Subject: Self-driving floor scrubbers for public buildings, framework tender

Dear design office,

We buy cleaning equipment for the region's hospitals, schools and town halls. Night crews are short, so we want a robot that wets, scrubs and dries hard floors in halls and corridors by itself. We expect to call off 300 a year.

It must pass doors of 900 mm clear width and ride in lift cars 1.1 m wide and 1.4 m deep. Please stay within 850 mm width and 1.1 m length. Staff must see over it, so it may be 1.35 m high at most. Empty, it should weigh no more than 140 kg, and one porter must be able to push it away when it is dead.

It should carry 30 litres of clean water, drive at 1.2 m/s and work three hours on a charge. On open floor we need 1,500 m² an hour, taken as speed times scrubbed width. Floors must be dry behind it, in turns too. Our ramps rise 1 in 12.

Our charging bays are already built. Each has two sprung contacts, one above the other, 50 mm apart, with their middle 182 mm above the floor. They stand 40 mm out from the bay and spring back 20 mm.

There are open stairs, and patients walk about at night. The robot must stop short of a stair edge, stop when it touches someone, and have an emergency stop. We will ask for conformity with IEC 63327 and protection to IP23.

Cleaners have no tools. They must be able to change the brushes and squeegee rubbers and empty the dirty water by hand.

The tender is decided largely on price. We have about €16,000 for each robot, delivered, with your tooling included.

Regards,
Purchasing, regional facilities office

# The design

**What the ramp and the door ask for**

I start with the mass. At 125 kg dry plus 30 kg of water, the robot weighs 155 kg. On a 1 in 12 ramp gravity takes 155 × 9.81 × 0.083 = 126 N. I add about 30 N each for rolling, for the squeegee's drag and for the brushes'. On wheels of 230 mm that makes 216 × 0.115 / 2 = 12 N m each. A bought 24 V servo gear motor gives 17 N m rated and 34 peak, and 1.2 m/s needs 100 of its 120 rpm. It comes with a spring brake, which a hand lever releases so that a porter can push the dead robot.

Two driven wheels at the rear and a castor in the nose let it turn on the spot. A single driven, steered nose wheel would need a second motor to steer it, and one tyre would have to do all the climbing. The tyres run outside the scrubbed strip, with inner faces 237 mm from the middle. If half the robot stood on one wheel, 760 N at 19.5 mm from the shaft's shoulder would bend the 20 mm shaft to 19 MPa. At peak torque the key presses on the cast hub with 3,400 N over about 50 mm², or some 70 MPa. The castor is rated at 180 kg, more than the whole robot.

**Two brushes, because one doesn't fit**

1,500 m² an hour at 1.2 m/s needs a strip of 350 mm. Between the castor's sweep and the wheel motors there are about 375 mm of length. One disc of 350 mm needs about 385 mm with a skirt round it, so I set two 210 mm brushes side by side, turning against each other. Their bristle tips cover 426 mm, with a gap of 6 mm in the middle that the bristles must close by splaying.

The deck lays its own weight of about 18 kg on the brushes. With a friction of 0.5 at a mean radius of 85 mm, each needs 88 × 0.5 × 0.085 = 3.7 N m; its motor gives 6. Four equal links keep the deck level, and a self-locking actuator lifts it by 40 mm. At the top only 0.39 of the actuator's pull works along the deck's path, so 177 N of deck asks for about 450 N of its 750. Its pin runs in a slot, so that the deck floats 10 mm up and 18 mm down as floors vary and bristles wear.

**Drying in the turns**

A blade fixed behind the axle slides sideways in a turn. On a radius of 1 m, the floor 296 mm behind the axle moves 16 degrees off the robot's heading. The squeegee therefore trails on an upright pivot with 18 degrees of swing each way, and rocks 2 degrees to follow the floor. Its rear blade reaches 364 mm to each side, 151 mm beyond the scrubbed strip. Its beam is sand-cast aluminium. Between the blades it roofs an air passage of 48 × 16 mm, where 25 L/s, drawn to the middle from both sides, runs at 16 m/s.

The rollers at its tips are the widest points of the robot, so they will catch on door frames. The beam hangs in open slots under two hand knobs, and pulls off. Its lift actuator hangs on a spring with 8.8 × (95 − 70) = 220 N of preload. That carries the raised squeegee, whose pull on the spring I estimate at 190 N, yet lets the beam go down under a foot.

**Water round the battery**

The clean tank is a ring round the battery bay, which keeps 30 litres low. The recovery tank sits on top and tips forward by 60 degrees on two pins, with a gas strut and a cord stay. That opens the battery, fuses and electronics from above. Side doors would have cut the ring open.

The price decides how the tanks are made. Injection moulding would need split tanks, a weld seam, and tools that I reckon at some €1,000 a robot over the first 300. I rotomould both shells in polyethylene with 5 mm walls and brass inserts. The process wants soft corners and even walls, which a tank wants anyway. The fan can pull 13 kPa, about 1 kN on the lid, so the lid has beads and the basin ribs. Small covers with bosses and windows are injection moulded in ABS.

The frame is laser-cut mild steel: a folded 4 mm deck on two 6 mm side plates, welded and powder coated. It needs no tools of its own. The wet parts made for the deck and squeegee are stainless, aluminium, brass, acetal or rubber.

**Stairs and people**

A floor camera in the front pod checks for drops 800 mm ahead of the castor. Allowing 110 ms to react and 1.65 m/s² of braking, the robot stops from 1.2 m/s in 132 + 436 = 568 mm. That takes 155 × 1.65 × 0.115 / 2 = 15 N m at each wheel. Four short-range sensors guard creeping and turns.

For touch, a hollow rubber edge runs round the nose and both corners. It gives 12 mm after it trips, which is only enough at a crawl. So the lidars and sonars hold the robot to 0.1 m/s within 600 mm of anything. The stop button opens two contactors in series through a two-channel relay.

**Cables, building and opening**

Leads go down from the battery bay through two grommets. Those to the tank, except the fan's, make a loop over the electronics hood, 740 mm long where tipping needs 560. The suction hose stretches, and is 562 mm long at rest; the squeegee's lift and swing need 542. Over the battery the dirty-water drain is one fused pipe without a hose joint.

The frame is welded and coated first. Then come the actuators, squeegee arm, brush deck, wheels, electronics and battery, followed by the front band, the lower shell and the finished upper shell. Brushes and squeegee go on last.

**Against the brief**

- Width: met, 752 of 850 mm over the rollers, or 782 mm if the squeegee's swing to both sides is counted. Length: met, 0.99 of 1.1 m with the squeegee fully swung. Height: met, 1,203 of 1,350 mm.
- Mass: 125 of 140 kg is an estimate, to be weighed. Pushing by hand: brakes release; with brushes and squeegee left down it takes 177 × 0.5 + 60 = 149 N on the level, plus the gears' drag; force to be tested.
- Clean water: met, 30 litres. The recovery tank stops the job at 21, so it may need emptying before the clean water is gone, which the buyer must be asked about.
- Speed: met by the drive, at 100 of 120 rpm. Rate: met on open floor, 1.2 × 0.42 × 3,600 = 1,800 m² an hour with the 6 mm gap left out; whether the bristles close it is to be tested. Beside walls, and throughout corridors under about 1.8 m, the robot creeps and the rate falls to about 150. That stays open: creeping faster takes a safety edge that gives more than 12 mm, and the buyer has yet to say what corridors need.
- Three hours: 25.6 × 60 / 500 = 3.07 h at an estimated mean of 500 W. Only a new battery, fully drained, does that; at 80 per cent capacity it is 2.5 h. At full work the brushes' 155 W, the wheels' 108 W and the fan's rated 350 W make 613 W before losses and electronics, or 2.5 h when new. Missed with age, and when new too unless the fan runs well below its rating; to be tested.
- Dry floors: to be tested. Below a radius of 0.296 / tan 18° = 0.91 m the squeegee is on its stop, so the control must keep wet turns wider.
- Ramp: torque met, 12 of 17 N m. Grip and stopping distance downhill on a wet ramp are to be tested.
- Charging bay: met. The bars are 50 mm apart about 182 mm, and the safety edge stands 14 mm ahead of them, less than the 20 mm left when the contacts are pressed in.
- Touch: missed at the squeegee's ends, where the rollers stand 68 mm outside the safety edge on each side and have no touch sensor of their own, and along the flanks and rear, as the edge ends 385 mm ahead of the axle; to be tested at the nose.
- Stairs, IEC 63327 and IP23: to be tested. The emergency stop is there.
- Work without tools: met for the blades and draining. The two screws of each small end blade stand 18 mm apart, too close for M5 hand screws with heads of 20 mm. M4 ones with knurled heads of 16 mm leave 2 mm between them, and turn by hand once the rear blade is off. The brushes pull off by hand, but are 51 mm high with their studs, and the rubber skirt hangs 43 mm above the floor. Slits therefore part it into flaps 42 mm wide beside each brush, which fold up and leave 79 mm under the deck's rim. Whether the brushes come out easily and the flaps still hold the spray is to be tested.
- Price: not costed; parts, tooling and delivery are to be summed against the €16,000 before release. Rotomoulded tanks, a frame without tools and bought drives serve it.

One more weak spot: someone who stands on the squeegee puts perhaps 400 N on each support wheel. That is about 250 MPa in its bracket, which will bend. It must be made thicker: 6 mm for its 4 would give 250 × (4 / 6)² = 110 MPa.

Next to be done, as the model that follows has none of it yet; it can't be released before all three are in:

1. Give each end of the squeegee, the flanks and the rear a touch sensor that stops the wheels when it meets someone. Its force and overtravel are to be worked out, and door frames may trip it too.
2. Measure the mean power, then enlarge the battery to at least 75 Ah, which at 80 per cent capacity still gives 25.6 × 75 × 0.8 / 500 = 3.07 h, but only 2.8 h if the mean is 550 W. That adds about 4 kg and some 2.8 litres of case; 613 W would take 613 × 3 / (25.6 × 0.8) = 90 Ah, and twice those. The bay has no room for it, with the fan 11 mm above the battery's tie and the electronics close behind, so where it can grow without taking clean water is to be worked out.
3. Make the support wheels' brackets 6 mm thick, and match their screws and nuts to that.

design.py (build123d, millimetres) builds the pieces and their assembly, and ends with product, the parts list, where each made piece names the folder of its shop programs. Its other words: bodies: what moves as one, the first standing still; joins: how the copies of a body hold; joints: a tree, each at 0 in the pose drawn; stops: copies that meet at the end of a range; loops: pins that close a linkage; followers: pushed along until they touch; rolls: how it runs on the floor; springs: their two ends; cables: drawn only; order: each copy with the way it comes from, and how far; show: about six seconds of the product at work; along: threaded on before the wire is fixed; slings: cloth or cord fast to two bodies; carries: the load of its use; yearly: how many are made in a year; spec: the ratings, loads, sizes and flows of such a product; drives: what moves each axis; tools: tool points with their payload. Part 1 of 6:

FILE: design.py
"""Floor-scrubbing robot. The nose points to -y; the origin is on the floor under the middle of the rear axle."""
import functools
import math

from build123d import *


SIDES = (-1, 1)
BASE = (Align.CENTER, Align.CENTER, Align.MIN)
HANG = (Align.CENTER, Align.CENTER, Align.MAX)
EDGE_BREAK = 0.3  # on cut edges that a hand meets: milled, tumbled, or brushed on long blanks

# ---- Body: both shells share one leaning side plane, and meet it in a bevel with a crisp crease
HALF_W, FRAME_TOP, SIDE_LEAN = 290, 259, 2.4
BEVEL_REACH, BEVEL_BLEND, EDGE_R, HOLLOW_R = 90, 40, 8, 8
SEAM_LOW, SEAM_HIGH = 589, 593
MELT = 0.5  # added to the radius of the corners inside the mouldings
HINGE_Y, HINGE_Z, HINGE_D, HINGE_PIN_L, HINGE_HEAD, HINGE_LEAD, TANK_TIP = -519, 574, 10, 124, (14, 3), 2, 60
HINGE_BORE = HINGE_D + 0.4  # 160 above the water
LATCH_X, LATCH_Z, LATCH_SCREW_ZS, LATCH_W, LATCH_T, LATCH_SET = -150, 695, (520, 580), 44, 5, 3  # its plate is set up or down in slots
LATCH_SPACER, LATCH_GAP, LATCH_SOCKET = 4, 1.5, (13, 14)
SWITCH_AT, SWITCH_D = (-245, -130), 12  # opens the safety circuit when the tank is tipped
KNUCKLE_X, KNUCKLE_W, KNUCKLE_R, KNUCKLE_GAP, KNUCKLE_EDGE_R, KNUCKLE_FLARE = 147, 58, 18, 3, 10, 35

# ---- Lower shell: the clean-water tank, a ring round the battery bay. Outlines are (y, z, corner radius).
LOWER_WALL, SLOT_TOP, SKIRT_LOW, ARCH_R, SKIRT_X = 5, 303, 177, 126, 242
LOWER_PROFILE = [(-582, 140), (215, 140), (181, 700), (-528, 700)]
LOWER_CREASE = [(-550, 140), (174, 140), (141, 700), (-473, 700)]
LOWER_TOP = [(-650, SEAM_LOW), (-8, SEAM_LOW, 14), (58, 658, 14), (260, 580)]
SLOT_BACK = [(-650, SLOT_TOP), (-349, SLOT_TOP, 8), (-390, FRAME_TOP, 11)]
SLOT_LIP, SKIRT_Y, SKIRT_END = 36, 22, 190
BROW_R = 25  # the front top edge is rounded, for the upper shell to tip over it
BAY_W, BAY_FRONT, BAY_REAR, BAY_FOOT, BAY_DRAFT = 420, -320, 90, 200, 1
GROOVE_W, GROOVE_Y, SADDLE_W, SADDLE_Z, SADDLE_FALL = 150, 140, 200, 596, 8  # way of the hoses up the rear; the saddle sheds drips away from the bay
PANEL_W, PANEL_LOW, PANEL_DEPTH, PANEL_RIM, RECESS_DEPTH = 136, 480, 40, 16, 3
GRILLE_W, GRILLE_H, GRILLE_Z, GRILLE_T = 114, 50, 533, 1
LAMP_Z, LAMP_IN, LAMP_DEPTH, LAMP_DISH, LENS_WALL = 423, 36, 12, 6, 2.5
LENS_R = LENS_WALL / 2  # inside, between its face and its side
LAMP_OUTLINE = [(-17, -97, 9), (22, -66, 50), (23, 34, 170), (-17, 124, 7)]  # from the crease inward, and up
LAMP_SCREWS = [(-10, s * 80) for s in SIDES]
LAMP_BOARD_L, LAMP_BOARD_W, LAMP_BOARD_U, BOARD_T = 140, 12, -5, 1.6
LAMP_LEAD_V, TUNNEL_D, TUNNEL_L, TUNNEL_DIP, LAMP_PLUG_AT, LAMP_PLUG_D = -32, 12, 134, 45, (195, -405), 10  # a dry tunnel takes the lead down into the sensor slot
TANK_BOLTS = [(s * x, y) for s in SIDES for x, y in ((256, -320), (256, -150), (150, 140))]
OUTLET_AT, EMPTY_AT, SUMP_AT, BREATHER_AT, FITTING_D = (-100, 125), (-192, 135), (266, 152), (245, -200), 16  # (x, y); the breather is on top
FILLER_AT, FILLER_LEGS, FILLER_BEND, FILLER_R = (150, 368), (28, 64), 60, 32  # (x, z) on the rear; its upturned mouth runs over at 30 litres

# ---- Upper shell: a dry double wall round the recovery basin
UPPER_WALL, TOP_Z = 5, 1024
UPPER_PROFILE = [(-561, 500), (192, 500), (174, 864, 70), (-55, TOP_Z, 70), (-185, TOP_Z, 400), (-420, 956, 50)]
UPPER_CREASE = [(-519, 500), (150, 500), (134, 832, 25), (-92, 984, 60), (-190, 981, 350), (-357, 938, 22)]
UPPER_BOTTOM = [(-650, SEAM_HIGH), (-10, SEAM_HIGH, 17), (62, 668, 12), (260, 668)]
LID_W, LID_FRONT, LID_REAR, LID_R, LID_WALL, LID_GAP = 382, -411, -118, 34, 3, 3
SEAT_Y, SEAT_Z, SEAT_SLOPE, LID_RISE = -265, 975, 10.5, 4  # the lid's seat is one sloping plane
LID_CROWN = [(-440, 954), (-290, 1003, 300), (-175, TOP_Z, 250), (-90, TOP_Z)]
LID_HINGE_X, LID_HINGE_Y, LID_HINGE_Z = 95, -116, TOP_Z + 3
NOTCH_W = 88
BADGE, BADGE_Z, BADGE_DEPTH = (110, 34), 985, 1
LID_BEADS, LID_BEAD_PITCH, LID_BEAD_DEPTH, LID_BEAD_R, LID_BEAD_SWEEP, LID_BEAD_V = 5, 60, 20, 24, 340, 4  # stiffen its underside against the vacuum
GASKET_T, GASKET_W, PLUG_IN, PLUG_H, LID_VENT_D = 6, 12, 21, 3, 4
GASKET_GRIP = 2  # a side: the ring is cut 13 shorter than the 1,150 round the lid's plug, which scatters by 5
BASIN_W, BASIN_FRONT, BASIN_REAR, BASIN_FLOOR, BASIN_DRAFT = 326, -382, -148, 618, 1  # at its floor; 21 litres to the level switch, 23 to the float
RIB_X, RIB_R, RIB_DEPTH = 95, 28, 22  # two up the basin's rear wall and one up each other wall, against the vacuum
GUTTER, GUTTER_Y, GUTTER_Z = (66, 176), -266, 612  # leads to the drain, whose boss ties the basin's floor to the shell's underside
SHELF_W, SHELF_Y, SHELF_Z = 290, -46, 972  # seat of the gantry
FAN_AT, FAN_PCD, PIPE_D, PIPE_TOP = (-62, -245), 84, 40, 936
PIPE_WALL, PIPE_FLANGE, PIPE_SOCKET = 2, (92, 10), (50, 30)  # diameter and height
PIPE_LEAD, PIPE_LEAD_ANGLE, PIPE_LEAD_R = 3, 15, 2  # the standpipe's tip enters the head's O-ring freely, and squeezes it by 0.5 on this cone (ISO 3601-2)
PIPE_SPIGOT, PIPE_SPIGOT_OUT, DRIVE_PCD, DRIVE_HOLE = 64, 3, 72, (8, 5)  # three blind holes take the pins of the spin-welding tool
FAN_PLATE_T, FAN_PLATE_PCD, FAN_PLATE_EDGE, FAN_SPACER, FAN_GASKET_T = 3, 156, 10, 4, 6  # plate and spacers leave the sponge gasket 4 under the spigot
HORN_AT, HORN_D, EXHAUST_AT = (95, -48, -37), 28, (189, -293)  # the fan's outlet, and the stub in the frame that its hose leads to
EXHAUST_WALL, EXHAUST_ENDS = 1.5, (252, 293)
STUB_TAIL, STUB_BODY, STUB_COLLAR, STUB_STEP, STUB_BORE, STUB_SOCKET, SOCKET_PLAY = 26, 48, 58, 4, 32, 24, 0.4
SEAL_CORD, SEAL_GROOVE, SEAL_Z = 2.5, (42, 3.2), -18  # an O-ring in its socket seals the suction pipe
SUCTION_WALL, SUCTION_LEG, SUCTION_DIP, SUCTION_R, SUCTION_END = 1.5, 80, 57, 80, 626  # the pipe ends under the shell, where the hose's clip is in reach
PIPE_PLATE, PIPE_PLATE_T, PIPE_PLATE_HOLES = (180, 66), 2, 160
BASKET, BASKET_WALL, BASKET_HOOK = (110, 52, 120), 2, 26
REAR_HATCH_AT, REAR_HATCH = (0, 106), 130  # the suction pipe leaves here
# At the level switch the floating ball stands 20 under its seat, where 25 litres of air a second pull with 0.13 N on its 0.64
FLOAT_OFF, FLOAT_TURN, FLOAT_D, FLOAT_SEAT = 80, -20, 55, 44
HEAD_Z, HEAD_W, HEAD_H, HEAD_WALL, HEAD_SOCKET, HEAD_SEAL_Z, HEAD_SCREW = 940, 58, 26, 2.5, (52, 34), -12, (30, -25)
CAGE_D, CAGE_H, CAGE_WALL, CAGE_RIBS, CAGE_LEDGE = 90, 100, 3, 6, 2
CATCH_R, CATCH_W, CATCH_T, CATCH_H, CATCH_BARB = 41, 12, 1.6, 12, 0.7  # two catches hold the cage to the head
INLET_Z, DRAIN_AT, FULL_AT, STUB_D = 944, (66, -212), (-330, 902), 38  # (x, y) in the gutter, and (y, z) in the basin's right wall
DRAIN_HOLE, DRAIN_WALL, ELBOW_SPIGOT, ELBOW_DROP, ELBOW_R, ELBOW_TAIL = 48, 3, 14, 31, 24, 60
DRAIN_KNEE_Y, DRAIN_RISE, DRAIN_R, DRAIN_END, DRAIN_TAIL_L, DRAIN_CLIP_Y = -8, 38, 60, (116, 626), 36, -50  # the drain is fused in one piece until it has left the bay
WAND_L, WAND_LOW, WAND_OFF = 185, 35, 54  # the drain hose's mouth is parked 40 above the highest water
VACUUM_AT = (-190, 958)  # (y, z) of the vacuum switch in the basin's right wall
HARNESS_AT, HARNESS_D, BULKHEAD_HOLES = (-192, -270), 32, 48
HARNESS_Z, HARNESS_FRONT, HARNESS_REAR, CLIP_RING, CLIP_HOLE = 640, -425, -120, 30, 6.5  # the harness runs round the basin's foot in ring clips
HAND_HOLES, HAND_HOLE_D, POD_HOLE_D, PLUG_HOLE_D = [(-110, -443), (-120, -70), (150, -66)], 90, 70, 24
BUFFERS = [(s * 240, -60) for s in SIDES]

# ---- Fittings of the shells
COVER_WALL, POST_D, POST_FLOOR = 3, 12.2, 3
COVER_R = COVER_WALL / 2  # in the corners between a cover's walls
POD_Z, POD_W, POD_H, POD_NOSE, POD_NOSE_W, POD_CAMERA = 877, 330, 96, (-22, 82), 262, (-27.5, 43)
POD_SCREW_X, POD_SCREW_V, POD_DRAIN_X, POD_LIP = 116, -25, 115, 6
POD_DRAIN_END = 5.5  # below the camera's glass: the drain holes pass the wall, and end 1.5 short of the screws' posts
BEZEL_Z, BEZEL_W, BEZEL_H, BEZEL_T, BEZEL_SCREW_X = 622, 136, 58, 4, 55
WINDOW_W, WINDOW_H = 72, 15
COVER_SINK, COVER_SEAM, COVER_BANK = 1.5, 1.5, 50  # pod and bezel lie in shallow recesses, with a seam all round
CAMERA_W, CAMERA_H, CAMERA_D, CAMERA_HOLES = 76, 22, 22, 56
GLASS_SLANT, REAR_GUARD_AT, GUARD_LEAD_D = 19, (-60, 730), 18  # a floor camera looks outward by its glass's slant; (x, z) of the rear one
COWL_Z, COWL_R = 838, 2  # height of the cowl's underside; the corners inside its rounded skin are (y, height, stand-off)
COWL_HEAD = [(-135, 2, 0), (-135, 74, 0), (-320, 43, 0), (-330, 2, 0), (-184, 3, 49), (-180, 58, 42), (-296, 3, 49), (-280, 48, 33)]
COWL_BROW = [(-295, 4, 48), (-322, -8, 16), (-334, -15, 0), (-312, -9, 0), (-282, 5, 0), (-320, 42, 0)]
COWL_TAIL = [(-324, 30, 0), (-372, -158, 0), (-344, -168, 0), (-232, -72, 0), (-298, 0, 0), (-322, -4, 15), (-354, -157, 11), (-342, -161, 9)]
COWL_SCREWS = [(-158, 40), (-346, -146)]
COWL_CAMERA = (-236, 22)
COWL_GATE, COWL_LAND = (COWL_HEAD[0][0] + COWL_R, 38), (14, 1.5)  # the gate has an upright land on the rear edge, clear of the rim that seats; width and height
GANTRY_W, GANTRY_D, GANTRY_Y, GANTRY_TOP, GANTRY_T, GANTRY_BOSS = 266, 50, -11, 1110, 22, 112
LEG_W, LEG_WALL, LEG_BOLTS, SPIGOT_H, DUCT_L, DUCT_W, DUCT_DEPTH = 20, 2, 34, 3, 256, 14, 10
LEG_BOLT_SEAT, LIDAR_LEAD_D = 7, 24
FOOT_T, FOOT_LEDGE, LEG_LEAD_D = 6, 2, 16  # passes an RJ45 or M12 plug
COVER_T, COVER_HOLES, COVER_THREAD = 2, (110, 32), 10
LIDAR_D, LIDAR_BASE, LIDAR_WINDOW, LIDAR_CAP, LIDAR_PCD = 88, 18, 66, 9, 64
PUCK_X, PUCK_D = 76, 38
CONSOLE_Y, CONSOLE_W, CONSOLE_H, CONSOLE_T = 86, 330, 124, 26
SCREEN_W, SCREEN_H, BUTTON_X, BUTTON_D, CONSOLE_HOLES = 165, 100, 118, 22, (296, 90)
HANDLE_W, HANDLE_Z, HANDLE_OUT, HANDLE_D = 300, 790, 46, 22
HINGE_HOLES = (24, 34)  # of a lid hinge, along and across its barrel
PANEL_SCREW_X, SPEAKER_D = 48, 40

# ---- Chassis band
NOSE_Y, BAND_T, BAND_R, BAND_LOW, BAND_SIDE_LOW, BAND_END = -580, 2, 50, 118, 137, 19
NOSE_T, NOSE_R, NOSE_BACK = 6, 5, -393
EDGE_H, EDGE_DEPTH, EDGE_WALL, BUMPER_END = 20, 20, 2, -385  # the hollow rubber safety edge trips after 2, and gives 12 more before anything rigid is reached
BUMPER_T, BUMPER_LAP, BUMPER_LEAD_X = 3, 10, 110  # the strip that carries it
BAND_FRONT_SCREW, BAND_SIDE_SCREWS, BAND_SCREW_Z = (218, 170), (-50, -275), 247
SONAR_W, SONAR_H, SONAR_T, SONAR_Z, SONAR_X, SONAR_YS, SONAR_HOLES = 76, 50, 4, 199, 169, (-210, -408), 62
SONAR_THREAD, REAR_SONAR_Z, SONAR_PLATE_EDGE = 3.5, 224, 3
DOCK_W, DOCK_H, DOCK_T, DOCK_Z, DISH_W, DISH_H, DISH_DEPTH, DOCK_HOLES = 176, 100, 4, 182, 146, 78, 12, (162, 84)
DISH_DRAFT = 20  # the bars lie flush with the plate's face
BAR_L, BAR_W, BAR_T, BAR_R, BAR_PITCH, BAR_HOLES, BAR_THREAD = 88, 17, 12, 4, 50, 56, 7.5
SLEEVE_D, LUG_RING_T, LUG_END = 8, 1, (22, 3.3)  # a brass sleeve carries each bar's current through the plate to a ring terminal
WHEEL_D, WHEEL_W, WHEEL_X, RIM_D = 230, 55, 237, 196  # WHEEL_X: the inner face
AXLE_Z = WHEEL_D / 2
HUB_WEB, HUB_BOSS, HUB_WINDOWS, SHAFT_D, KEY_W = (22, 30), (8, 42), (6, 50, 28), 20, 6  # from the inner face; count, radius and size
RIM_SIDES, RIM_DISH, WASHER_D, WASHER_T = (2, WHEEL_W - 2), 28, 32, 5  # the rim falls to the web in a wide cone
CASTOR_Y, CASTOR_TURN = -488, -28
CLIFF_AT, CLIFF_HOLES = [(-232, 152, 0), (-493, 128, 55)], 24  # y, z and forward tilt: the pair in the nose looks 220 ahead of the castor, and guards creeping and turns

# ---- Frame: a deck plate on two side plates, welded
DECK_T, DECK_FRONT, DECK_REAR, FLANGE_LOW, BAFFLE_W, BAFFLE_TOP = 4, -392, 178, 236, 552, 299
UNDER = FRAME_TOP - DECK_T
PLATE_T, PLATE_X, PLATE_LOW = 6, 228, 135  # PLATE_X: the inner faces
CROSS_AT, CROSS_W, CROSS_WALL = (-68, 112), 25, 2
CARRIER_W, CARRIER_T, CARRIER_H = 128, 4, 28
BRIDGE_Y, BRIDGE_W, BRIDGE_T, SCANNER_Y, SCANNER_Z, SCANNER_W, SCANNER_HOLES = -505, 100, 5, -512, 213, 60, 44
BRIDGE_LOW, CRADLE_T, CRADLE_HOLES, ACCESS_D = FRAME_TOP - NOSE_T - BRIDGE_T, 4, (106, 32), 12
NOSE_SCREWS = [(s * 170, BRIDGE_Y + v) for s in SIDES for v in (-26, 26)]
GEAR_W, GEAR_PILOT, GEAR_PCD, GEAR_L, MOTOR_L, BRAKE_L, ENCODER_L = 90, 64, 100, 78, 70, 34, 20
CABLE_HOLES, CABLE_HOLE_D = [(34, -66), (-4, 24)], 40
LOOM_X, LOOM_D, LOOM_YS, LOOM_FOOT = 39, 24, (-165, -250, -335), (17, 2.4)  # the leads to the nose hang in three clips, clear of the brush deck
RELEASE_AT, RELEASE_HOLES, RELEASE_FOOT, RELEASE_PIVOT, RELEASE_TURN = (100, 145), (32, 36), 4.5, (20, -20), 60  # the hand lever that lets off both brakes
CLINCH = {3: (4.2, 6.3, 1.5), 4: (5.4, 7.9, 2), 5: (6.4, 8.7, 2), 6: (8.7, 11, 4)}  # self-clinching nuts, by thread: hole, body, height

BRUSH_X, BRUSH_Y, BRUSH_D, BRUSH_LIFT, BRISTLE_L, DISC_T = 108, -265, 210, 40, 29, 14
BRUSH_DECK_Z, BRUSH_DECK_T, BRUSH_DECK_R, RIM_T, RIM_H = 115, 8, 118, 2, 28  # with its motors the deck lays 18 kg on the brushes
SKIRT_T, SKIRT_H, STRAP_T, STRAP_H, SKIRT_GAP, SKIRT_SCREW_X, SKIRT_SCREW_Z = 3, 61, 1, 18, 60, 70, 93
BRUSH_GEAR, BRUSH_PCD, BRUSH_SHAFT, BRUSH_KEY, DRIVER_D, DRIVER_T, DRIVER_H, STUD_R = 90, 100, 15, 5, 110, 8, 26, 40
SKIRT_RESET = 16  # the skirt is set up in its slots as the brushes wear
SKIRT_FLAPS, SKIRT_FLAP_H, SKIRT_SLIT = (7, 20), 38, (1, 4)  # beside each brush: count, and degrees apart; a slit's width, and the hole that keeps it from tearing
DRIVER_HUB, STUD_HOLE, MAGNET_POCKET = 36, 12.5, (20.1, 5)
NOZZLE_AT = (62, -187)
LINK_Y, LINK_SPAN, LINK_ZS, LINK_W, LINK_T = -440, 140, (155, 215), 24, 6
LINK_L = math.hypot(LINK_SPAN, BRUSH_LIFT / 2)
PIVOT_D, PIVOT_L, BUSH_D, BUSH_COLLAR, COLLAR_D = 8, 16, 12, 9.5, 18
BUSH_PRESS, BUSH_PLAY, BUSH_END_PLAY = 0.1, 0.2, 0.6
LINK_X = PLATE_X - BUSH_COLLAR - LINK_T  # inner faces of the links
EAR_X = LINK_X - BUSH_COLLAR  # outer faces of the deck's ears
RAM_L, RAM_ROD, RAM_PIN, RAM_OFF, RAM_FORK, RAM_FLOAT, LUG_T = 140, 20, 6, 34, 37, 24, 6  # both lift actuators, pin to pin drawn in
DECK_RAM = ((-125, 238), (-245, 166))

LIFT_Y, LIFT_Z, LIFT_ANGLE, SWING = 80, 100, 9, 18  # the swing ends before the beam's tips reach the tyres
BEAM_HALF, BEAM_REAR, BEAM_FRONT, BEAM_LOW, BEAM_TOP = 346, (296, 186), (248, 158), 19, 55  # each arc's y at the middle and the tip
REAR_BLADE, FRONT_BLADE, BLADE_H, BLADE_SCREW_Z, BLADE_STRAP = (4, 364), (3, 344), 52, 36, (1.5, 20)  # thickness and half span
REAR_SCREWS, FRONT_SCREWS = (8, 8.5), (6, 10)  # count, and degrees apart; at full swing the outer front ones pass outside the tyres
END_BLADE, END_BLADE_T, END_SCREW_Y, END_SCREW_ZS = (156, 183.5), 3, 170, (27, 45)  # closes the gap between the blades at each tip
ROLLER_AT, ROLLER_D, ROLLER_W, ROLLER_R, ROLLER_PIN_L = (331, 180), 90, 22, 3, 45
ROLLER_FOOT, ROLLER_DISH, ROLLER_GROOVES, ROLLER_BORE = (20, 15.5), (54, 3), (2, 1, 8), 8.2  # diameter and height; grooves: width, depth, pitch
ROLLER_RING, ROLLER_DIMPLES, ROLLER_COLLAR = (74, 3), (6, 4, 1.5), (18, 10)  # diameter and height; dimples in the ring: count, diameter, depth
PORT_Y, PORT_D, PORT_PLAY, PORT_BORE, PORT_H, PORT_SEAT = 272, 30, 0.1, 26, 45, 12
KNOB_X, KNOB_Y, ARM_T, ARM_END, ARM_END_W = 62, 269, 6, 204, 38
ROCK, ROCK_D, ROCK_PLAY, ROCK_Z, ROCK_PIN_YS = 2, 16, 0.08, BEAM_TOP + ARM_T / 2, (180, 241)  # the beam rocks on a pin to follow the floor, 12 up or down at its tips
BLOCK_W, BLOCK_YS, BLOCK_LOW, BLOCK_PLAY, BLOCK_THREAD, POST_THREAD = 40, (198, 236), 45, 0.2, 12, 7
HOLDER_T, HOLDER_SCREW_YS, HOLDER_SCREW_Z, HOLDER_SET = 4, (207, 229), 76, 1.5  # slots set the blades' pitch by 4 degrees either way
TRAIL_X, TRAIL_Y, TRAIL_D, TRAIL_W, TRAIL_T, TRAIL_SCREWS = 165, 322, 50, 18, 4, [(128, 259), (148, 255)]  # support wheels
TRAIL_Z, TRAIL_SET = TRAIL_D / 2 + 3, (-2, 7)  # the blades bend over by 3 before the wheels touch; the axles are set up in slots as the blades wear
YOKE_Z, YOKE_T, YOKE_X, YOKE_TAIL, SWING_STOP_R = 63, 6, 50, 176, 43
BEARING = (15, 35, 11)  # two 6202, sealed and stainless
HOUSING_D, HOUSING_H, HOUSING_LIP, HOUSING_FLANGE, HOUSING_T, HOUSING_PCD = 44, 25, 30, 64, 5, 54
SWING_SHAFT_L, SWING_THREAD, SWING_SEAT, SWING_SHOULDER, SWING_DROP = 37, 8, 21.5, 20, YOKE_Z + YOKE_T - BEAM_TOP - ARM_T
YOKE_PIN, YOKE_FLOAT, SPRING_YS, SPRING_Z = (142, 90), 6, (167, 228), 92
SPRING_D, SPRING_WIRE, SPRING_FREE = 11, 1.4, 45
# The lift actuator hangs on a sprung rod. Its preload of 220 N carries the squeegee; some 130 N on the beam push that to the floor, which then takes a foot's weight.
RELIEF_EYE, RELIEF_PLAY, RELIEF_TRAVEL, RELIEF_THREAD = (68, 236), 0.04, 30, 14
RELIEF_COLLAR, RELIEF_FLANGE, RELIEF_SLEEVE_D = (24, 6), (36, 3), 22  # diameter and height
RELIEF_SPRING_D, RELIEF_WIRE, RELIEF_COILS, RELIEF_FREE, RELIEF_FITTED = 32, 3.5, 7.5, 95, 70

# ---- Battery bay and services
BATTERY, BATTERY_Y, TIE_Y, TIE_W, TIE_T, CHOCK = (330, 190, 180), -216, -238, 46, 4, (160, 20)
BATTERY_PLAY, CHOCK_T = 2.5, 4  # on each side of the case
PAD_X, PAD_L, PAD_T, PAD_SET = 122, 70, 12, 8  # firm sponge under each end of the tie, as cut and as squeezed: 17 to 50% for a case 2 low or high
TRAY_Y, TRAY_D, TRAY_X, TRAY_Z, TRAY_T, HOOD_Z, TRAY_HOLES = -8, 164, 168, 345, 2, 425, (376, 130)
TRAY_SLOT_X, TRAY_SLOT = -4, (140, 44)
BOARD, BOARD_AT, BOARD_HOLES, STANDOFF = (140, 110), (93, -8), (130, 100), 8
PLUGS = {"supply": (-50, 47), "computer": (-62, -12), "drive": (-62, -32), "sensors": (-62, 10), "safety": (-62, 30), "deck actuator": (-22, 47),
         "squeegee actuator": (4, 47), "pump": (28, 47), "valve": (48, 47), "contactor": (40, -47), "left lamp": (-38, -47), "right lamp": (-20, -47),
         "basin full": (0, -47), "tank empty": (18, -47), "vacuum": (10, -27)}  # on the control board
FLANGE_T, TERMINAL_AT, ON_HOOD = 3.5, (120, 56), ("Fuse box", "Isolator")  # these two lie open once the tank is tipped
UNITS = {  # size, place, and pitch of the holes in its flanges
    "Servo drive": ((140, 97, 34), (-82, -62), (150, 60)),
    "Converter": ((74, 74, 32), (-112, 35), (86, 50)),
    "Contactor": ((50, 46, 56), (115, -80), (62, 26)),
    "Second contactor": ((50, 46, 56), (115, -27), (62, 26)),
    "Precharge resistor": ((16, 50, 16), (60, -22), (26, 20)),
    "Safety relay": ((96, 66, 30), (102, 38), (108, 44)),
    "Fuse box": ((96, 66, 38), (30, 20), (108, 44)),
    "Isolator": ((50, 50, 40), (TERMINAL_AT[0] + 8, -52), (62, 30)),
    "Computer": ((110, 110, 48), (-98, -8), (122, 80)),
    "Pump": ((56, 110, 52), (128, -34), (68, 28)),
    "Valve": ((34, 54, 48), (-187, 10), (46, 30)),
    "Charge diode": ((44, 40, 22), (110, BRIDGE_Y), (56, 26))}
STRUT_X, STRUT_LOW, STRUT_HIGH, STRUT_L = 184, (-118, 220), (-266, 554), 630  # it has 5 of its stroke to spare when the tank is shut, and 11 when the stay is taut
STRUT_GRIP, BRACKET, BRACKET_T, BRACKET_HOLES = 12, (50, 150), 4, 110
STAY_X, STAY_Z, STAY_FOOT, STAY_LOOP, STAY_D, STAY_GRIP = 204, 630, (30, 560), (-22, 316), 4, 6  # (y, z) of its lower eye, and of the front corner of its slack

# ---- Swivel castor, as sold
CASTOR_D = 75  # wheel diameter
CASTOR_W = 32  # tread width
CASTOR_H = 100  # total height, floor to plate top
CASTOR_PL = 85  # plate length
CASTOR_PW = 100  # plate width
CASTOR_PT = 4  # plate thickness
CASTOR_HX = 60  # bolt holes apart, along the plate's length
CASTOR_HY = 80  # bolt holes apart, along its width
CASTOR_HOLE = 9  # bolt hole
CASTOR_OFF = 30  # axle behind the swivel axis
CASTOR_HUB = 40  # hub length, between the fork's legs
CASTOR_AXLE = 10  # axle bolt
CASTOR_T = 4  # fork sheet thickness
CASTOR_RACE = 64  # diameter of the swivel bearing
CASTOR_RH = 9  # height of the swivel bearing

# ---- Wrapped bush of the relief rod, as sold
WRAPPED_BUSH_BORE = 12  # shaft diameter
WRAPPED_BUSH_OD = 14  # housing bore
WRAPPED_BUSH_L = 10  # length
WRAPPED_BUSH_WALL = 1.0  # wall thickness
WRAPPED_BUSH_CH = 0.6  # length of the 20 degree lead-in outside

# ---- Index plunger of the tank's latch, as sold
PLUNGER_D, PLUNGER_THREAD, PLUNGER_HEX = 20, 33, (22, 10)  # body's thread and its length; hexagon across flats, and its height
PLUNGER_PIN, PLUNGER_TRAVEL, PLUNGER_KNOB = 12, 12, (33, 32)

# ---- Emergency stop button, as sold
STOP_D = 22  # threaded body in the hole
STOP_COLLAR = 29.5  # collar diameter
STOP_COLLAR_H = 11  # collar height
STOP_HEAD = 40  # mushroom head diameter
STOP_HEAD_H = 19  # head height
STOP_RISE = 39  # head's top above the panel
STOP_TRAVEL = 5  # travel to the latch
STOP_PANEL = 2  # panel thickness that it is drawn for
STOP_MAX_PANEL = 5  # thickest panel
STOP_NUT = 29  # fixing ring diameter
STOP_NUT_H = 6  # fixing ring height
STOP_DEEP = 47  # depth behind the panel's front
STOP_BLOCK_W = 10  # width of one contact block
STOP_BLOCK_L = 38  # length of the contact blocks
STOP_BLOCKS = 2  # contact blocks side by side
STOP_SCREW = 5.5  # head of a terminal screw, turned from behind


# ---------------------------------------------------------------- Outlines and places that several pieces share

def outline(points, inset=0):
    """A closed outline through corners (u, v) or (u, v, radius), drawn in by inset."""
    with BuildSketch() as shape:
        with BuildLine():
            Polyline([p[:2] for p in points], close=True)
        make_face()
        for u, v, radius in (p for p in points if len(p) > 2):
            fillet(shape.vertices().sort_by_distance((u, v, 0))[0], radius)
    face = shape.sketch.face()
    face = face if face.normal_at().Z > 0 else -face
    return Face(face.outer_wire().offset_2d(-inset)) if inset else face


def across(shape, width=700):
    """An outline in (y, z), run across the robot."""
    return extrude(Plane.YZ.offset(-width / 2) * shape, amount=width, dir=(1, 0, 0), mode=Mode.PRIVATE)


def well(plane, w, h, depth, r, floor_r, grow=0, draft=1):
    """A drafted pocket whose floor of w x h lies on the plane, grown all round."""
    with BuildPart() as room:
        with BuildSketch(plane.offset(depth)):
            flare = 2 * (grow + depth * math.tan(math.radians(draft)))
            RectangleRounded(w + flare, h + flare, r + flare / 2)
        extrude(amount=-depth - grow, taper=draft)
        fillet(room.faces().sort_by(Axis(plane.origin, plane.z_dir))[0].edges(), floor_r)
    return room.part


def on_line(a, b, z):
    """The point (0, y, z) on the line through two corners."""
    return Vector(0, a[0] + (b[0] - a[0]) * (z - a[1]) / (b[1] - a[1]), z)


def face_plane(a, b, z):
    """The shell's face between two corners of its profile, at height z: x to the right as it is seen, z outward."""
    run = Vector(0, b[0] - a[0], b[1] - a[1]).normalized()
    out = Vector(0, run.Z, -run.Y)
    return Plane(on_line(a, b, z), x_dir=(1 if out.Y < 0 else -1, 0, 0), z_dir=out)


def folded(corners, t, r):
    """The section of a sheet t thick whose middle line runs through the corners, bent to an inside radius r."""
    with BuildSketch() as section:
        with BuildLine():
            FilletPolyline(corners, radius=r + t / 2)
        trace(line_width=t)
    face = section.sketch.clean().face()
    return face if face.normal_at().Z > 0 else -face


def hat(half, height, foot, t):
    """The section of a hat: inside faces at +-half, its crown height above the feet, which reach to +-foot."""
    x = half + t / 2
    return folded([(-foot, t / 2), (-x, t / 2), (-x, height + t / 2), (x, height + t / 2), (x, t / 2), (foot, t / 2)], t, t)


def at(point, way, x_dir=None):
    """A place whose z points the given way."""
    return Plane(point, x_dir=x_dir, z_dir=way).location


def spots(frame, points, z=0, down=False):
    """Places at (x, y) points on a plane of the frame; down turns them over."""
    frame = frame.location if isinstance(frame, Plane) else frame
    return [frame * Pos(x, y, z) * Rot(180 * down, 0, 0) for x, y in points]


def on_each(frames, places):
    return [f * p for f in frames for p in places]


def about(centre, points):
    return [(centre[0] + x, centre[1] + y) for x, y in points]


def other_side(place):
    """The same place on the other side of the robot."""
    p, flip = Plane(place), lambda v: (-v.X, v.Y, v.Z)
    return Plane(flip(p.origin), x_dir=flip(-p.x_dir), z_dir=flip(p.z_dir)).location


def both(places):
    return [other_side(p) for p in places] + list(places)


def grid(w, h):
    return [(sx * w / 2, sy * h / 2) for sx in SIDES for sy in SIDES]


def polar(r, count, start=0):
    return [(r * math.cos(a), r * math.sin(a)) for a in (math.radians(start + 360 * k / count) for k in range(count))]


def bore(places, d, depth, lead=0):
    """Drills into the part being built, down the -z of each place, from lead above it."""
    add([p * Solid.make_cylinder(d / 2, depth + lead, Plane.XY.offset(-depth)) for p in places], mode=Mode.SUBTRACT)


PITCH = {3: 0.5, 4: 0.7, 5: 0.8, 6: 1, 8: 1.25, 10: 1.5, 20: 1.5, 22: 1.5, 38: 1.5, 50: 3}


def tap_drill_depth(d, depth):
    return depth + 2.5 * PITCH[d]


def blind_thread(places, d, depth, lead=0):
    bore(places, d, depth, lead)
    bore(places, d - PITCH[d], tap_drill_depth(d, depth))


LEAN = math.radians(SIDE_LEAN)
SIDE = Plane((HALF_W, 0, FRAME_TOP), x_dir=(0, 1, 0), z_dir=(math.cos(LEAN), 0, math.sin(LEAN))).shift_origin((HALF_W + FRAME_TOP * math.tan(LEAN), 0, 0))
SEAT = Plane((0, SEAT_Y, SEAT_Z), x_dir=(1, 0, 0), z_dir=(0, -math.sin(math.radians(SEAT_SLOPE)), math.cos(math.radians(SEAT_SLOPE))))
LID_L = (LID_REAR - LID_FRONT) / math.cos(math.radians(SEAT_SLOPE))
POD = face_plane(UPPER_PROFILE[5], UPPER_PROFILE[0], POD_Z).offset(-COVER_SINK)
BEZEL = face_plane(UPPER_PROFILE[5], UPPER_PROFILE[0], BEZEL_Z).offset(-COVER_SINK)
HANDLE = face_plane(UPPER_PROFILE[1], UPPER_PROFILE[2], HANDLE_Z)
REAR_GUARD = face_plane(UPPER_PROFILE[1], UPPER_PROFILE[2], REAR_GUARD_AT[1]).location * Pos(-REAR_GUARD_AT[0], 0)
CONSOLE = face_plane(UPPER_PROFILE[2], UPPER_PROFILE[3], on_line(UPPER_PROFILE[2][1::-1], UPPER_PROFILE[3][1::-1], CONSOLE_Y).Y)
PANEL = face_plane(LOWER_PROFILE[3], LOWER_PROFILE[0], GRILLE_Z)
FILLER = face_plane(LOWER_PROFILE[1], LOWER_PROFILE[2], FILLER_AT[1]).location * Pos(-FILLER_AT[0], 0)
FILLER_MOUTH = Pos(0, 0, FILLER_LEGS[0]) * Rot(-FILLER_BEND, 0, 0) * Pos(0, 0, FILLER_LEGS[1])  # in the neck's own frame
COWL = Plane(SIDE.from_local_coords((0, COWL_Z)), x_dir=SIDE.x_dir, z_dir=SIDE.z_dir)


def lamp_plane():
    """The middle of the lower shell's front bevel on the +x side: y runs up the crease, x toward the side."""
    low, high = (SIDE.from_local_coords(p) for p in (LOWER_CREASE[0], LOWER_CREASE[3]))
    up = (high - low).normalized()
    out = (SIDE.z_dir + SIDE.z_dir.cross(up)).normalized()
    return Plane(low + up * ((LAMP_Z - low.Z) / up.Z) - up.cross(out) * LAMP_IN, x_dir=up.cross(out), z_dir=out)


def basin_wall(x, y, z, way):
    """A place at height z on the basin's wall whose foot runs through (x, y), z pointing the given way into the basin."""
    slope = math.tan(math.radians(BASIN_DRAFT))
    return at(Vector(x, y, z) - Vector(way) * (z - BASIN_FLOOR) * slope, (*way, slope), (-way[1], way[0], 0))


LAMP = lamp_plane()
FLOOR = Location()
HINGE_PINS = both([at((PANEL_W / 2 + 0.8, HINGE_Y, HINGE_Z), (-1, 0, 0))])
KNUCKLE_ENDS, HINGE_SOCKETS = (both([at((KNUCKLE_X + KNUCKLE_W / 2, HINGE_Y, HINGE_Z), (way, 0, 0))]) for way in (1, -1))
UPPER_PAD = Pos(0, 0, SEAM_HIGH)
FAN = Pos(*FAN_AT, BASIN_FLOOR)
GANTRY = Pos(0, GANTRY_Y, GANTRY_TOP)
LEG_X = (GANTRY_W - LEG_W) / 2
LID_HINGES = [Pos(s * LID_HINGE_X, LID_HINGE_Y, TOP_Z) for s in SIDES]
DOCK = at((0, NOSE_Y, DOCK_Z), (0, -1, 0), (1, 0, 0))
SONARS = [at((s * SONAR_X, NOSE_Y, SONAR_Z), (0, -1, 0), (1, 0, 0)) for s in SIDES] + both([at((HALF_W, y, SONAR_Z), (1, 0, 0), (0, 1, 0)) for y in SONAR_YS])
REAR_SONARS = [at((s * SONAR_X, DECK_REAR - BAND_T, REAR_SONAR_Z), (0, 1, 0), (-1, 0, 0)) for s in SIDES]
AXLES = both([at((PLATE_X, 0, AXLE_Z), (1, 0, 0), (0, 1, 0))])
WHEELS = [p * Pos(0, 0, WHEEL_X - PLATE_X) for p in AXLES]
CLIFFS = both([at((PLATE_X + PLATE_T, y, z), (1, 0, 0), (0, 1, 0)) * Rot(0, 0, -tilt) for y, z, tilt in CLIFF_AT])
CASTOR = Pos(0, CASTOR_Y, CASTOR_H)
BRUSHES = [Pos(s * BRUSH_X, BRUSH_Y, BRUSH_DECK_Z) for s in SIDES]
RAISED = Pos(0, LIFT_Y, LIFT_Z) * Rot(LIFT_ANGLE, 0, 0) * Pos(0, -LIFT_Y, -LIFT_Z)
SWING_AXIS = RAISED * Pos(0, LIFT_Y, YOKE_Z + YOKE_T)
SQUEEGEE_PIN = (RAISED * Pos(0, *YOKE_PIN)).position
SQUEEGEE_RAM = (RELIEF_EYE, (SQUEEGEE_PIN.Y, SQUEEGEE_PIN.Z))
SQUEEGEE_OUT = math.dist(*SQUEEGEE_RAM) - RAM_L
RELIEF = Pos(0, RELIEF_EYE[0], FRAME_TOP)
UNIT_LEVEL = {"Computer": TRAY_Z + TRAY_T + STANDOFF, "Pump": UNDER, "Valve": UNDER, "Charge diode": BRIDGE_LOW, **dict.fromkeys(ON_HOOD, HOOD_Z + TRAY_T)}
UNIT_AT = {name: Pos(*place, UNIT_LEVEL.get(name, FRAME_TOP)) * Rot(0, 180 * (UNIT_LEVEL.get(name, FRAME_TOP) < FRAME_TOP), 0)
           for name, (_, place, _) in UNITS.items()}


def between(a, b, x=0):
    """A place at the (y, z) point a, with z toward b and y along -x."""
    way = Vector(0, b[0] - a[0], b[1] - a[1]).normalized()
    return at((x, *a), way, way.cross(Vector(1, 0, 0)))


def arc_of(middle_and_tip):
    """Radius and centre's y of one of the squeegee beam's faces."""
    middle, tip = middle_and_tip
    radius = (BEAM_HALF ** 2 + (middle - tip) ** 2) / (2 * (middle - tip))
    return radius, middle - radius


def on_arc(arc, out, screws, way):
    """Places along a face of the beam, out beyond it, z away from the beam."""
    (radius, y), (count, pitch) = arc_of(arc), screws
    return [Pos(0, y, BLADE_SCREW_Z) * Rot(0, 0, (k - (count - 1) / 2) * pitch) * at((0, radius + way * out, 0), (0, way, 0), (1, 0, 0)) for k in range(count)]


POD_EYE = at((0, *POD_CAMERA), (0, -1, 0), (1, 0, 0))  # in the pod's own frame
COWL_EYE = at((COWL_CAMERA[0], COVER_WALL + 2, COWL_CAMERA[1]), (0, -1, 0), (1, 0, 0))  # in the cowl's own frame
CAMERAS = [POD.location * POD_EYE, BEZEL.location, *both([COWL.location * COWL_EYE])]
REAR_EYE = REAR_GUARD * at((0, -CAMERA_D / 2, CAMERA_H / 2), (0, -1, 0), (1, 0, 0))
CAMERA_SCREWS, CAMERA_SEATS = ([at((s * CAMERA_HOLES / 2, way * CAMERA_H / 2, 7 - CAMERA_D), (0, -1, 0)) for s in SIDES] for way in SIDES)  # in the camera's own frame
LENS = LAMP.location * Pos(0, 0, -LAMP_DEPTH)
PANEL_BACK = PANEL.origin.Y + PANEL_DEPTH
PANEL_SEAT = at((0, PANEL.origin.Y + PANEL_RIM, GRILLE_Z), (0, -1, 0), (1, 0, 0))
POD_POSTS = [(s * POD_SCREW_X, POD_SCREW_V) for s in SIDES]

# The threaded inserts in the shells' walls, and the other openings
BULKHEAD = spots(UPPER_PAD, [HARNESS_AT], down=True)[0]
BEZEL_POSTS, BULKHEAD_POSTS = [(s * BEZEL_SCREW_X, 0) for s in SIDES], [(0, s * BULKHEAD_HOLES / 2) for s in SIDES]
COVER_INSERTS = spots(POD, POD_POSTS) + both(spots(COWL, COWL_SCREWS)) + spots(CONSOLE, grid(*CONSOLE_HOLES)) + spots(BEZEL, BEZEL_POSTS) + spots(BULKHEAD,
    BULKHEAD_POSTS)
GUARD_INSERTS = [REAR_EYE * p * Rot(180, 0, 0) for p in CAMERA_SCREWS]
CAMERA_INSERTS = on_each([BEZEL.location], CAMERA_SEATS) + GUARD_INSERTS
LAMP_INSERTS = both(spots(LENS, [(-u, v) for u, v in LAMP_SCREWS]))
PANEL_INSERTS = [at((s * PANEL_SCREW_X, PANEL_BACK, GRILLE_Z), (0, -1, 0)) for s in SIDES]
TANK_INSERTS = spots(FLOOR, TANK_BOLTS, FRAME_TOP, down=True)
GANTRY_INSERTS = spots(FLOOR, about((0, GANTRY_Y), grid(2 * LEG_X, LEG_BOLTS)), SHELF_Z)
HANDLE_INSERTS = spots(HANDLE, [(s * HANDLE_W / 2, 0) for s in SIDES])
STRUT_SEAT = spots(UPPER_PAD, [(STRUT_X + STRUT_GRIP / 2, STRUT_HIGH[0])], down=True)[0]
BRACKET_POSTS = [(0, s * BRACKET_HOLES / 2) for s in SIDES]
STRUT_INSERTS = spots(STRUT_SEAT, BRACKET_POSTS)
BAY_SLOPE = math.tan(math.radians(BAY_DRAFT))
STAY_ENDS = [face_plane(UPPER_BOTTOM[1], UPPER_BOTTOM[2], STAY_Z).location * Pos(-STAY_X, 0),  # it pulls along the wall at each end
             at((BAY_W / 2 + (STAY_FOOT[1] - BAY_FOOT) * BAY_SLOPE, *STAY_FOOT), (-1, 0, BAY_SLOPE), (0, -1, 0))]
FAN_INSERTS = spots(UPPER_PAD, about(FAN_AT, polar(FAN_PLATE_PCD / 2, 3)), down=True)
HARNESS_CLIPS = [Pos(x, y, SEAM_HIGH + UPPER_WALL) * Rot(0, 0, 90 * (x != HARNESS_AT[0])) for x, y in (  # two beside each hand hole
    (HARNESS_AT[0], -316), (0, HARNESS_FRONT), (HARNESS_AT[0], -180), (HARNESS_AT[0], -60), (-30, HARNESS_REAR), (85, HARNESS_REAR))]
LATCH = face_plane(LOWER_PROFILE[1], LOWER_PROFILE[2], LATCH_Z).location * Pos(-LATCH_X, 0)
LATCH_SEAT = LATCH * Pos(0, 0, on_line(UPPER_PROFILE[1], UPPER_PROFILE[2], LATCH_Z).Y - LATCH.position.Y)
LATCH_INSERTS = spots(LATCH, [(0, z - LATCH_Z) for z in LATCH_SCREW_ZS])
HINGE_INSERTS, LID_INSERTS = ([p for hinge in LID_HINGES for p in spots(hinge, [(s * HINGE_HOLES[0] / 2, way * HINGE_HOLES[1] / 2) for s in SIDES])]
                              for way in (1, -1))
LID_VENT = SEAT.location * at((0, LID_L / 2, LID_RISE + 8), (0, 1, 0))
BUFFER_SEATS = spots(UPPER_PAD, BUFFERS, down=True)
TUNNELS = both([LENS * Pos(-LAMP_BOARD_U, LAMP_LEAD_V) * Rot(-TUNNEL_DIP, 0, 0)])
LAMP_PLUGS = [(s * LAMP_PLUG_AT[0], LAMP_PLUG_AT[1]) for s in SIDES]
COWL_LEADS = both(spots(COWL, [(COWL_CAMERA[0], 20)]))
INLET = basin_wall(0, BASIN_REAR, INLET_Z, (0, -1))
FULL, VACUUM = (basin_wall(-BASIN_W / 2, *point, (1, 0)) for point in (FULL_AT, VACUUM_AT))
DRAIN, DRAIN_CLIP, TANK_SWITCH = spots(UPPER_PAD, [DRAIN_AT, (DRAIN_AT[0], DRAIN_CLIP_Y), SWITCH_AT], down=True)
OUTLET, EMPTY = spots(FLOOR, [OUTLET_AT, EMPTY_AT], FRAME_TOP, down=True)
SUMPS, BREATHER = both(spots(FLOOR, [SUMP_AT], SKIRT_LOW, down=True)), Pos(*BREATHER_AT, SEAM_LOW)
SUCTION_TIP = INLET * Pos(0, 0, STUB_SOCKET - STUB_TAIL - 2)
SUCTION_KNEE, SUCTION_WAY = (SUCTION_TIP * Pos(0, 0, -SUCTION_LEG)).position, Vector(0, 1, 0).rotate(Axis.X, -SUCTION_DIP)
PIPE_EXIT, PIPE_END = (SUCTION_KNEE + SUCTION_WAY * ((z - SUCTION_KNEE.Z) / SUCTION_WAY.Z) for z in (UPPER_BOTTOM[-1][1] - PIPE_PLATE_T / 2, SUCTION_END))
PIPE_INSERTS = spots(Pos(PIPE_EXIT), [(s * PIPE_PLATE_HOLES / 2, 0) for s in SIDES], PIPE_PLATE_T / 2, down=True)
INSERT_SIZES = {3: (8, 7.5, 5.5), 4: (8, 8.5, 6.5), 5: (9, 9.5, 7.5), 6: (11, 17, 14), 8: (13, 19.5, 16)}  # by thread: diameter, length, thread's depth
INSERT_GROOVE = (2.5, 0.5)  # radius and depth
INSERT_GAIN, INSERT_ROOT = 0.25, 0.2  # what the hot brass gathers beyond a thick wall, and, in walls, in the corner at its root
SHELL_INSERTS = GANTRY_INSERTS + HANDLE_INSERTS + STRUT_INSERTS + PIPE_INSERTS + [DRAIN_CLIP, STAY_ENDS[0]]

# Blind brass inserts stand in the moulds, and the wall closes over each of them: places by thread
LOWER_INSERTS = {8: TANK_INSERTS, 6: LATCH_INSERTS + STAY_ENDS[1:], 4: PANEL_INSERTS, 3: LAMP_INSERTS}
UPPER_INSERTS = {6: SHELL_INSERTS, 5: FAN_INSERTS, 4: HINGE_INSERTS + COVER_INSERTS, 3: CAMERA_INSERTS}
POOL_R, POOL_OFF = 10, 6  # the melt fills the crevice between an insert and a wall close by

POOLS = [(p * Pos(0, 0, 1)).position + way * POOL_OFF for places, way in ((CAMERA_INSERTS[:2], BEZEL.z_dir), (GANTRY_INSERTS[1::2], Vector(0, 1, 0))) for p in places]

# Holes that are drilled in the mouldings: places, diameter, depth
LOWER_HOLES = [([OUTLET, EMPTY, *SUMPS], FITTING_D, 12), ([FILLER], 50, 14), ([BREATHER], 8, 10),
               (HINGE_PINS, HINGE_BORE, KNUCKLE_X - (KNUCKLE_W + PANEL_W) / 2), (HINGE_SOCKETS, HINGE_BORE, KNUCKLE_GAP + LOWER_WALL + 4)]
HATCHES = [(FAN_AT, PIPE_SPIGOT, BASIN_FLOOR - SEAM_HIGH + 2), (REAR_HATCH_AT, REAR_HATCH, 84),
           *((point, HAND_HOLE_D, UPPER_WALL + 2) for point in HAND_HOLES)]  # routed from below
UPPER_HOLES = [(BUFFER_SEATS, 8, 10), ([TANK_SWITCH], SWITCH_D, 11), ([LATCH_SEAT], *LATCH_SOCKET), ([FULL, VACUUM], FITTING_D, 12),
               ([INLET], STUB_BODY + 0.5, 22), ([DRAIN], DRAIN_HOLE, 22),
               (KNUCKLE_ENDS, HINGE_BORE, KNUCKLE_W + 5), (on_each(HARNESS_CLIPS, spots(FLOOR, [(0, 0)], -UPPER_WALL, down=True)), CLIP_HOLE, 10),
               ([BULKHEAD], HARNESS_D, 16), (spots(FLOOR, [(s * LEG_X, GANTRY_Y) for s in SIDES], SHELF_Z), LEG_LEAD_D, 28),
               (COWL_LEADS, PLUG_HOLE_D, 14), ([POD.location], POD_HOLE_D, 14), ([REAR_GUARD, at((0, HINGE_Y + 32, BEZEL_Z - 9), (0, -1, 0))], GUARD_LEAD_D, 18),
               (spots(CONSOLE, [(x, 0) for x in (-BUTTON_X, 0, BUTTON_X)]), 44, 20)]


# ---------------------------------------------------------------- Shells. Each tank is drawn as a core, w smaller all round, and swollen, which rounds every edge.

def hull(profile, crease, w):
    """A side profile run across the robot, bevelled down to the crease on each side plane."""
    with BuildPart() as body:
        rim = SIDE.offset(-w - BEVEL_REACH) * outline(crease, w * math.tan(math.pi / 8) - BEVEL_REACH)
        extrude(rim, amount=BEVEL_REACH, taper=45)
        extrude(rim, amount=-HALF_W)
        add(across(outline(profile, w)), mode=Mode.INTERSECT)
        split(bisect_by=Plane.YZ)
        with Locations((0, 0, profile[0][1] + 20)):
            Box(900, 1200, 1000 if len(profile) > 4 else profile[-1][1] - profile[0][1] - 40, align=BASE, mode=Mode.INTERSECT)
        wraps = [f for f in body.faces() if abs(f.normal_at().X) < 1e-4]
        bevels = [f for f in body.faces() if 0.5 < f.normal_at().X < 0.9]
        ends = [f for f in wraps if abs(f.normal_at().Z) > 0.9999 and f.bounding_box().max.X > 265]
        fillet([e for f in wraps if f not in ends for e in f.edges() if any(e in b.edges() for b in bevels)], BEVEL_BLEND - w)
        side = body.faces().filter_by(lambda f: f.geom_type == GeomType.PLANE and f.normal_at().X > 0.99)[0]
        if w < EDGE_R:
            fillet([e for e in side.edges() if not any(abs(e.center().Z - f.center().Z) < 0.01 for f in ends)], EDGE_R - w)
        mirror(about=Plane.YZ)
    return body.part


def lamp_outline(grow=0):
    return outline([(-u, v, r) for u, v, r in LAMP_OUTLINE[::-1]], -grow)


def lower_core(w):
    hollow = HOLLOW_R + EDGE_R
    with BuildPart() as body:
        add(hull(LOWER_PROFILE, LOWER_CREASE, w))
        with BuildSketch(mode=Mode.PRIVATE) as side:  # seam, sensor slot, and the skirts behind the wheels
            add(outline([*SLOT_BACK, (SKIRT_Y, FRAME_TOP, 7), (SKIRT_Y, SKIRT_LOW), (SKIRT_END, SKIRT_LOW), (260, SKIRT_LOW + 80), *LOWER_TOP[::-1]]))
            with Locations((0, AXLE_Z)):
                Circle(ARCH_R, mode=Mode.SUBTRACT)
            fillet(side.vertices().filter_by(lambda v: v.Y < FRAME_TOP - 12 and v.X < 200), 11)
            offset(amount=-w)
        add(across(side.sketch), mode=Mode.INTERSECT)
        for pocket in (  # between the skirts; under the nose; battery bay; ways of the hoses and of the speaker's lead
                well(Plane((0, 130, FRAME_TOP), x_dir=(1, 0, 0), z_dir=(0, 0, -1)), 2 * SKIRT_X, 400, 100, 20, hollow, w, 0.5),
                well(Plane((0, SLOT_BACK[1][0] - 48, SLOT_TOP - 1), x_dir=(1, 0, 0), z_dir=(0, 0, -1)), 2 * (HALF_W - SLOT_LIP), 100, 60, 12, hollow, w),
                well(Plane((0, (BAY_FRONT + BAY_REAR) / 2, BAY_FOOT)), BAY_W, BAY_REAR - BAY_FRONT, 500, 25, hollow, w, BAY_DRAFT),
                well(Plane((0, GROOVE_Y + 100, 200)), GROOVE_W, 200, 500, 25, hollow, w),
                well(Plane((0, GROOVE_Y - 20, SADDLE_Z)).rotated((-SADDLE_FALL, 0, 0)), SADDLE_W, 200, 100, 25, hollow + 7, w),
                well(Plane((0, -420, SEAM_LOW - 14)), 24, 220, 30, 10, hollow, w)):
            add(pocket, mode=Mode.SUBTRACT)
        with BuildSketch(Plane.YZ):  # brow
            with Locations((HINGE_Y - 20, HINGE_Z + 16)):
                Rectangle(40, 44)
            with Locations((HINGE_Y + 2, HINGE_Z - 9.5)):
                Circle(BROW_R - w, mode=Mode.SUBTRACT)
        extrude(amount=HALF_W, both=True, mode=Mode.SUBTRACT)
        for s in SIDES:
            floor = Plane((s * KNUCKLE_X, HINGE_Y - 20, HINGE_Z - KNUCKLE_R - KNUCKLE_GAP))
            add(well(floor, KNUCKLE_W + 2 * KNUCKLE_GAP, 104, 60, 10, hollow, w), mode=Mode.SUBTRACT)
        add(well(Plane((0, PANEL.origin.Y - 10, PANEL_LOW)), PANEL_W + 1, 2 * PANEL_DEPTH + 20, 130, 10, hollow, w, 0.3), mode=Mode.SUBTRACT)
        with BuildPart(mode=Mode.PRIVATE) as dish:  # the lamp's seat, with a rim as soft as the powder needs
            extrude(LAMP.offset(-LAMP_DEPTH - w) * lamp_outline(LAMP_DISH + w), amount=40, dir=LAMP.z_dir)
            fillet(dish.faces().sort_by(Axis(LAMP.origin, LAMP.z_dir))[0].edges(), LAMP_DISH + EDGE_R)
        add([dish.part, dish.part.mirror(Plane.YZ)], mode=Mode.SUBTRACT)
    return body.part


def basin(w):
    """The recovery basin, grown by w, with ribs up its walls."""
    length, height = BASIN_REAR - BASIN_FRONT, 450
    flare = 2 * (w + height * math.tan(math.radians(BASIN_DRAFT)))
    x, y = (size / 2 + RIB_R - RIB_DEPTH for size in (BASIN_W, length))
    ribs = [(0, -y), (-RIB_X, y), (RIB_X, y), (-x, 0), (x, 0)]
    with BuildPart() as room:
        with BuildSketch(Plane((0, (BASIN_FRONT + BASIN_REAR) / 2, BASIN_FLOOR + height))) as mouth:
            RectangleRounded(BASIN_W + flare, length + flare, 22 + flare / 2)
            with Locations(ribs):
                Circle(RIB_R - flare / 2, mode=Mode.SUBTRACT)
            fillet(mouth.vertices().filter_by(lambda v: any(math.dist((v.X, v.Y), rib) < RIB_R for rib in ribs)), 12 + flare / 2)
        extrude(amount=-height - w, taper=BASIN_DRAFT)
        fillet(room.faces().sort_by(Axis.Z)[0].edges(), HOLLOW_R + EDGE_R)
    return room.part
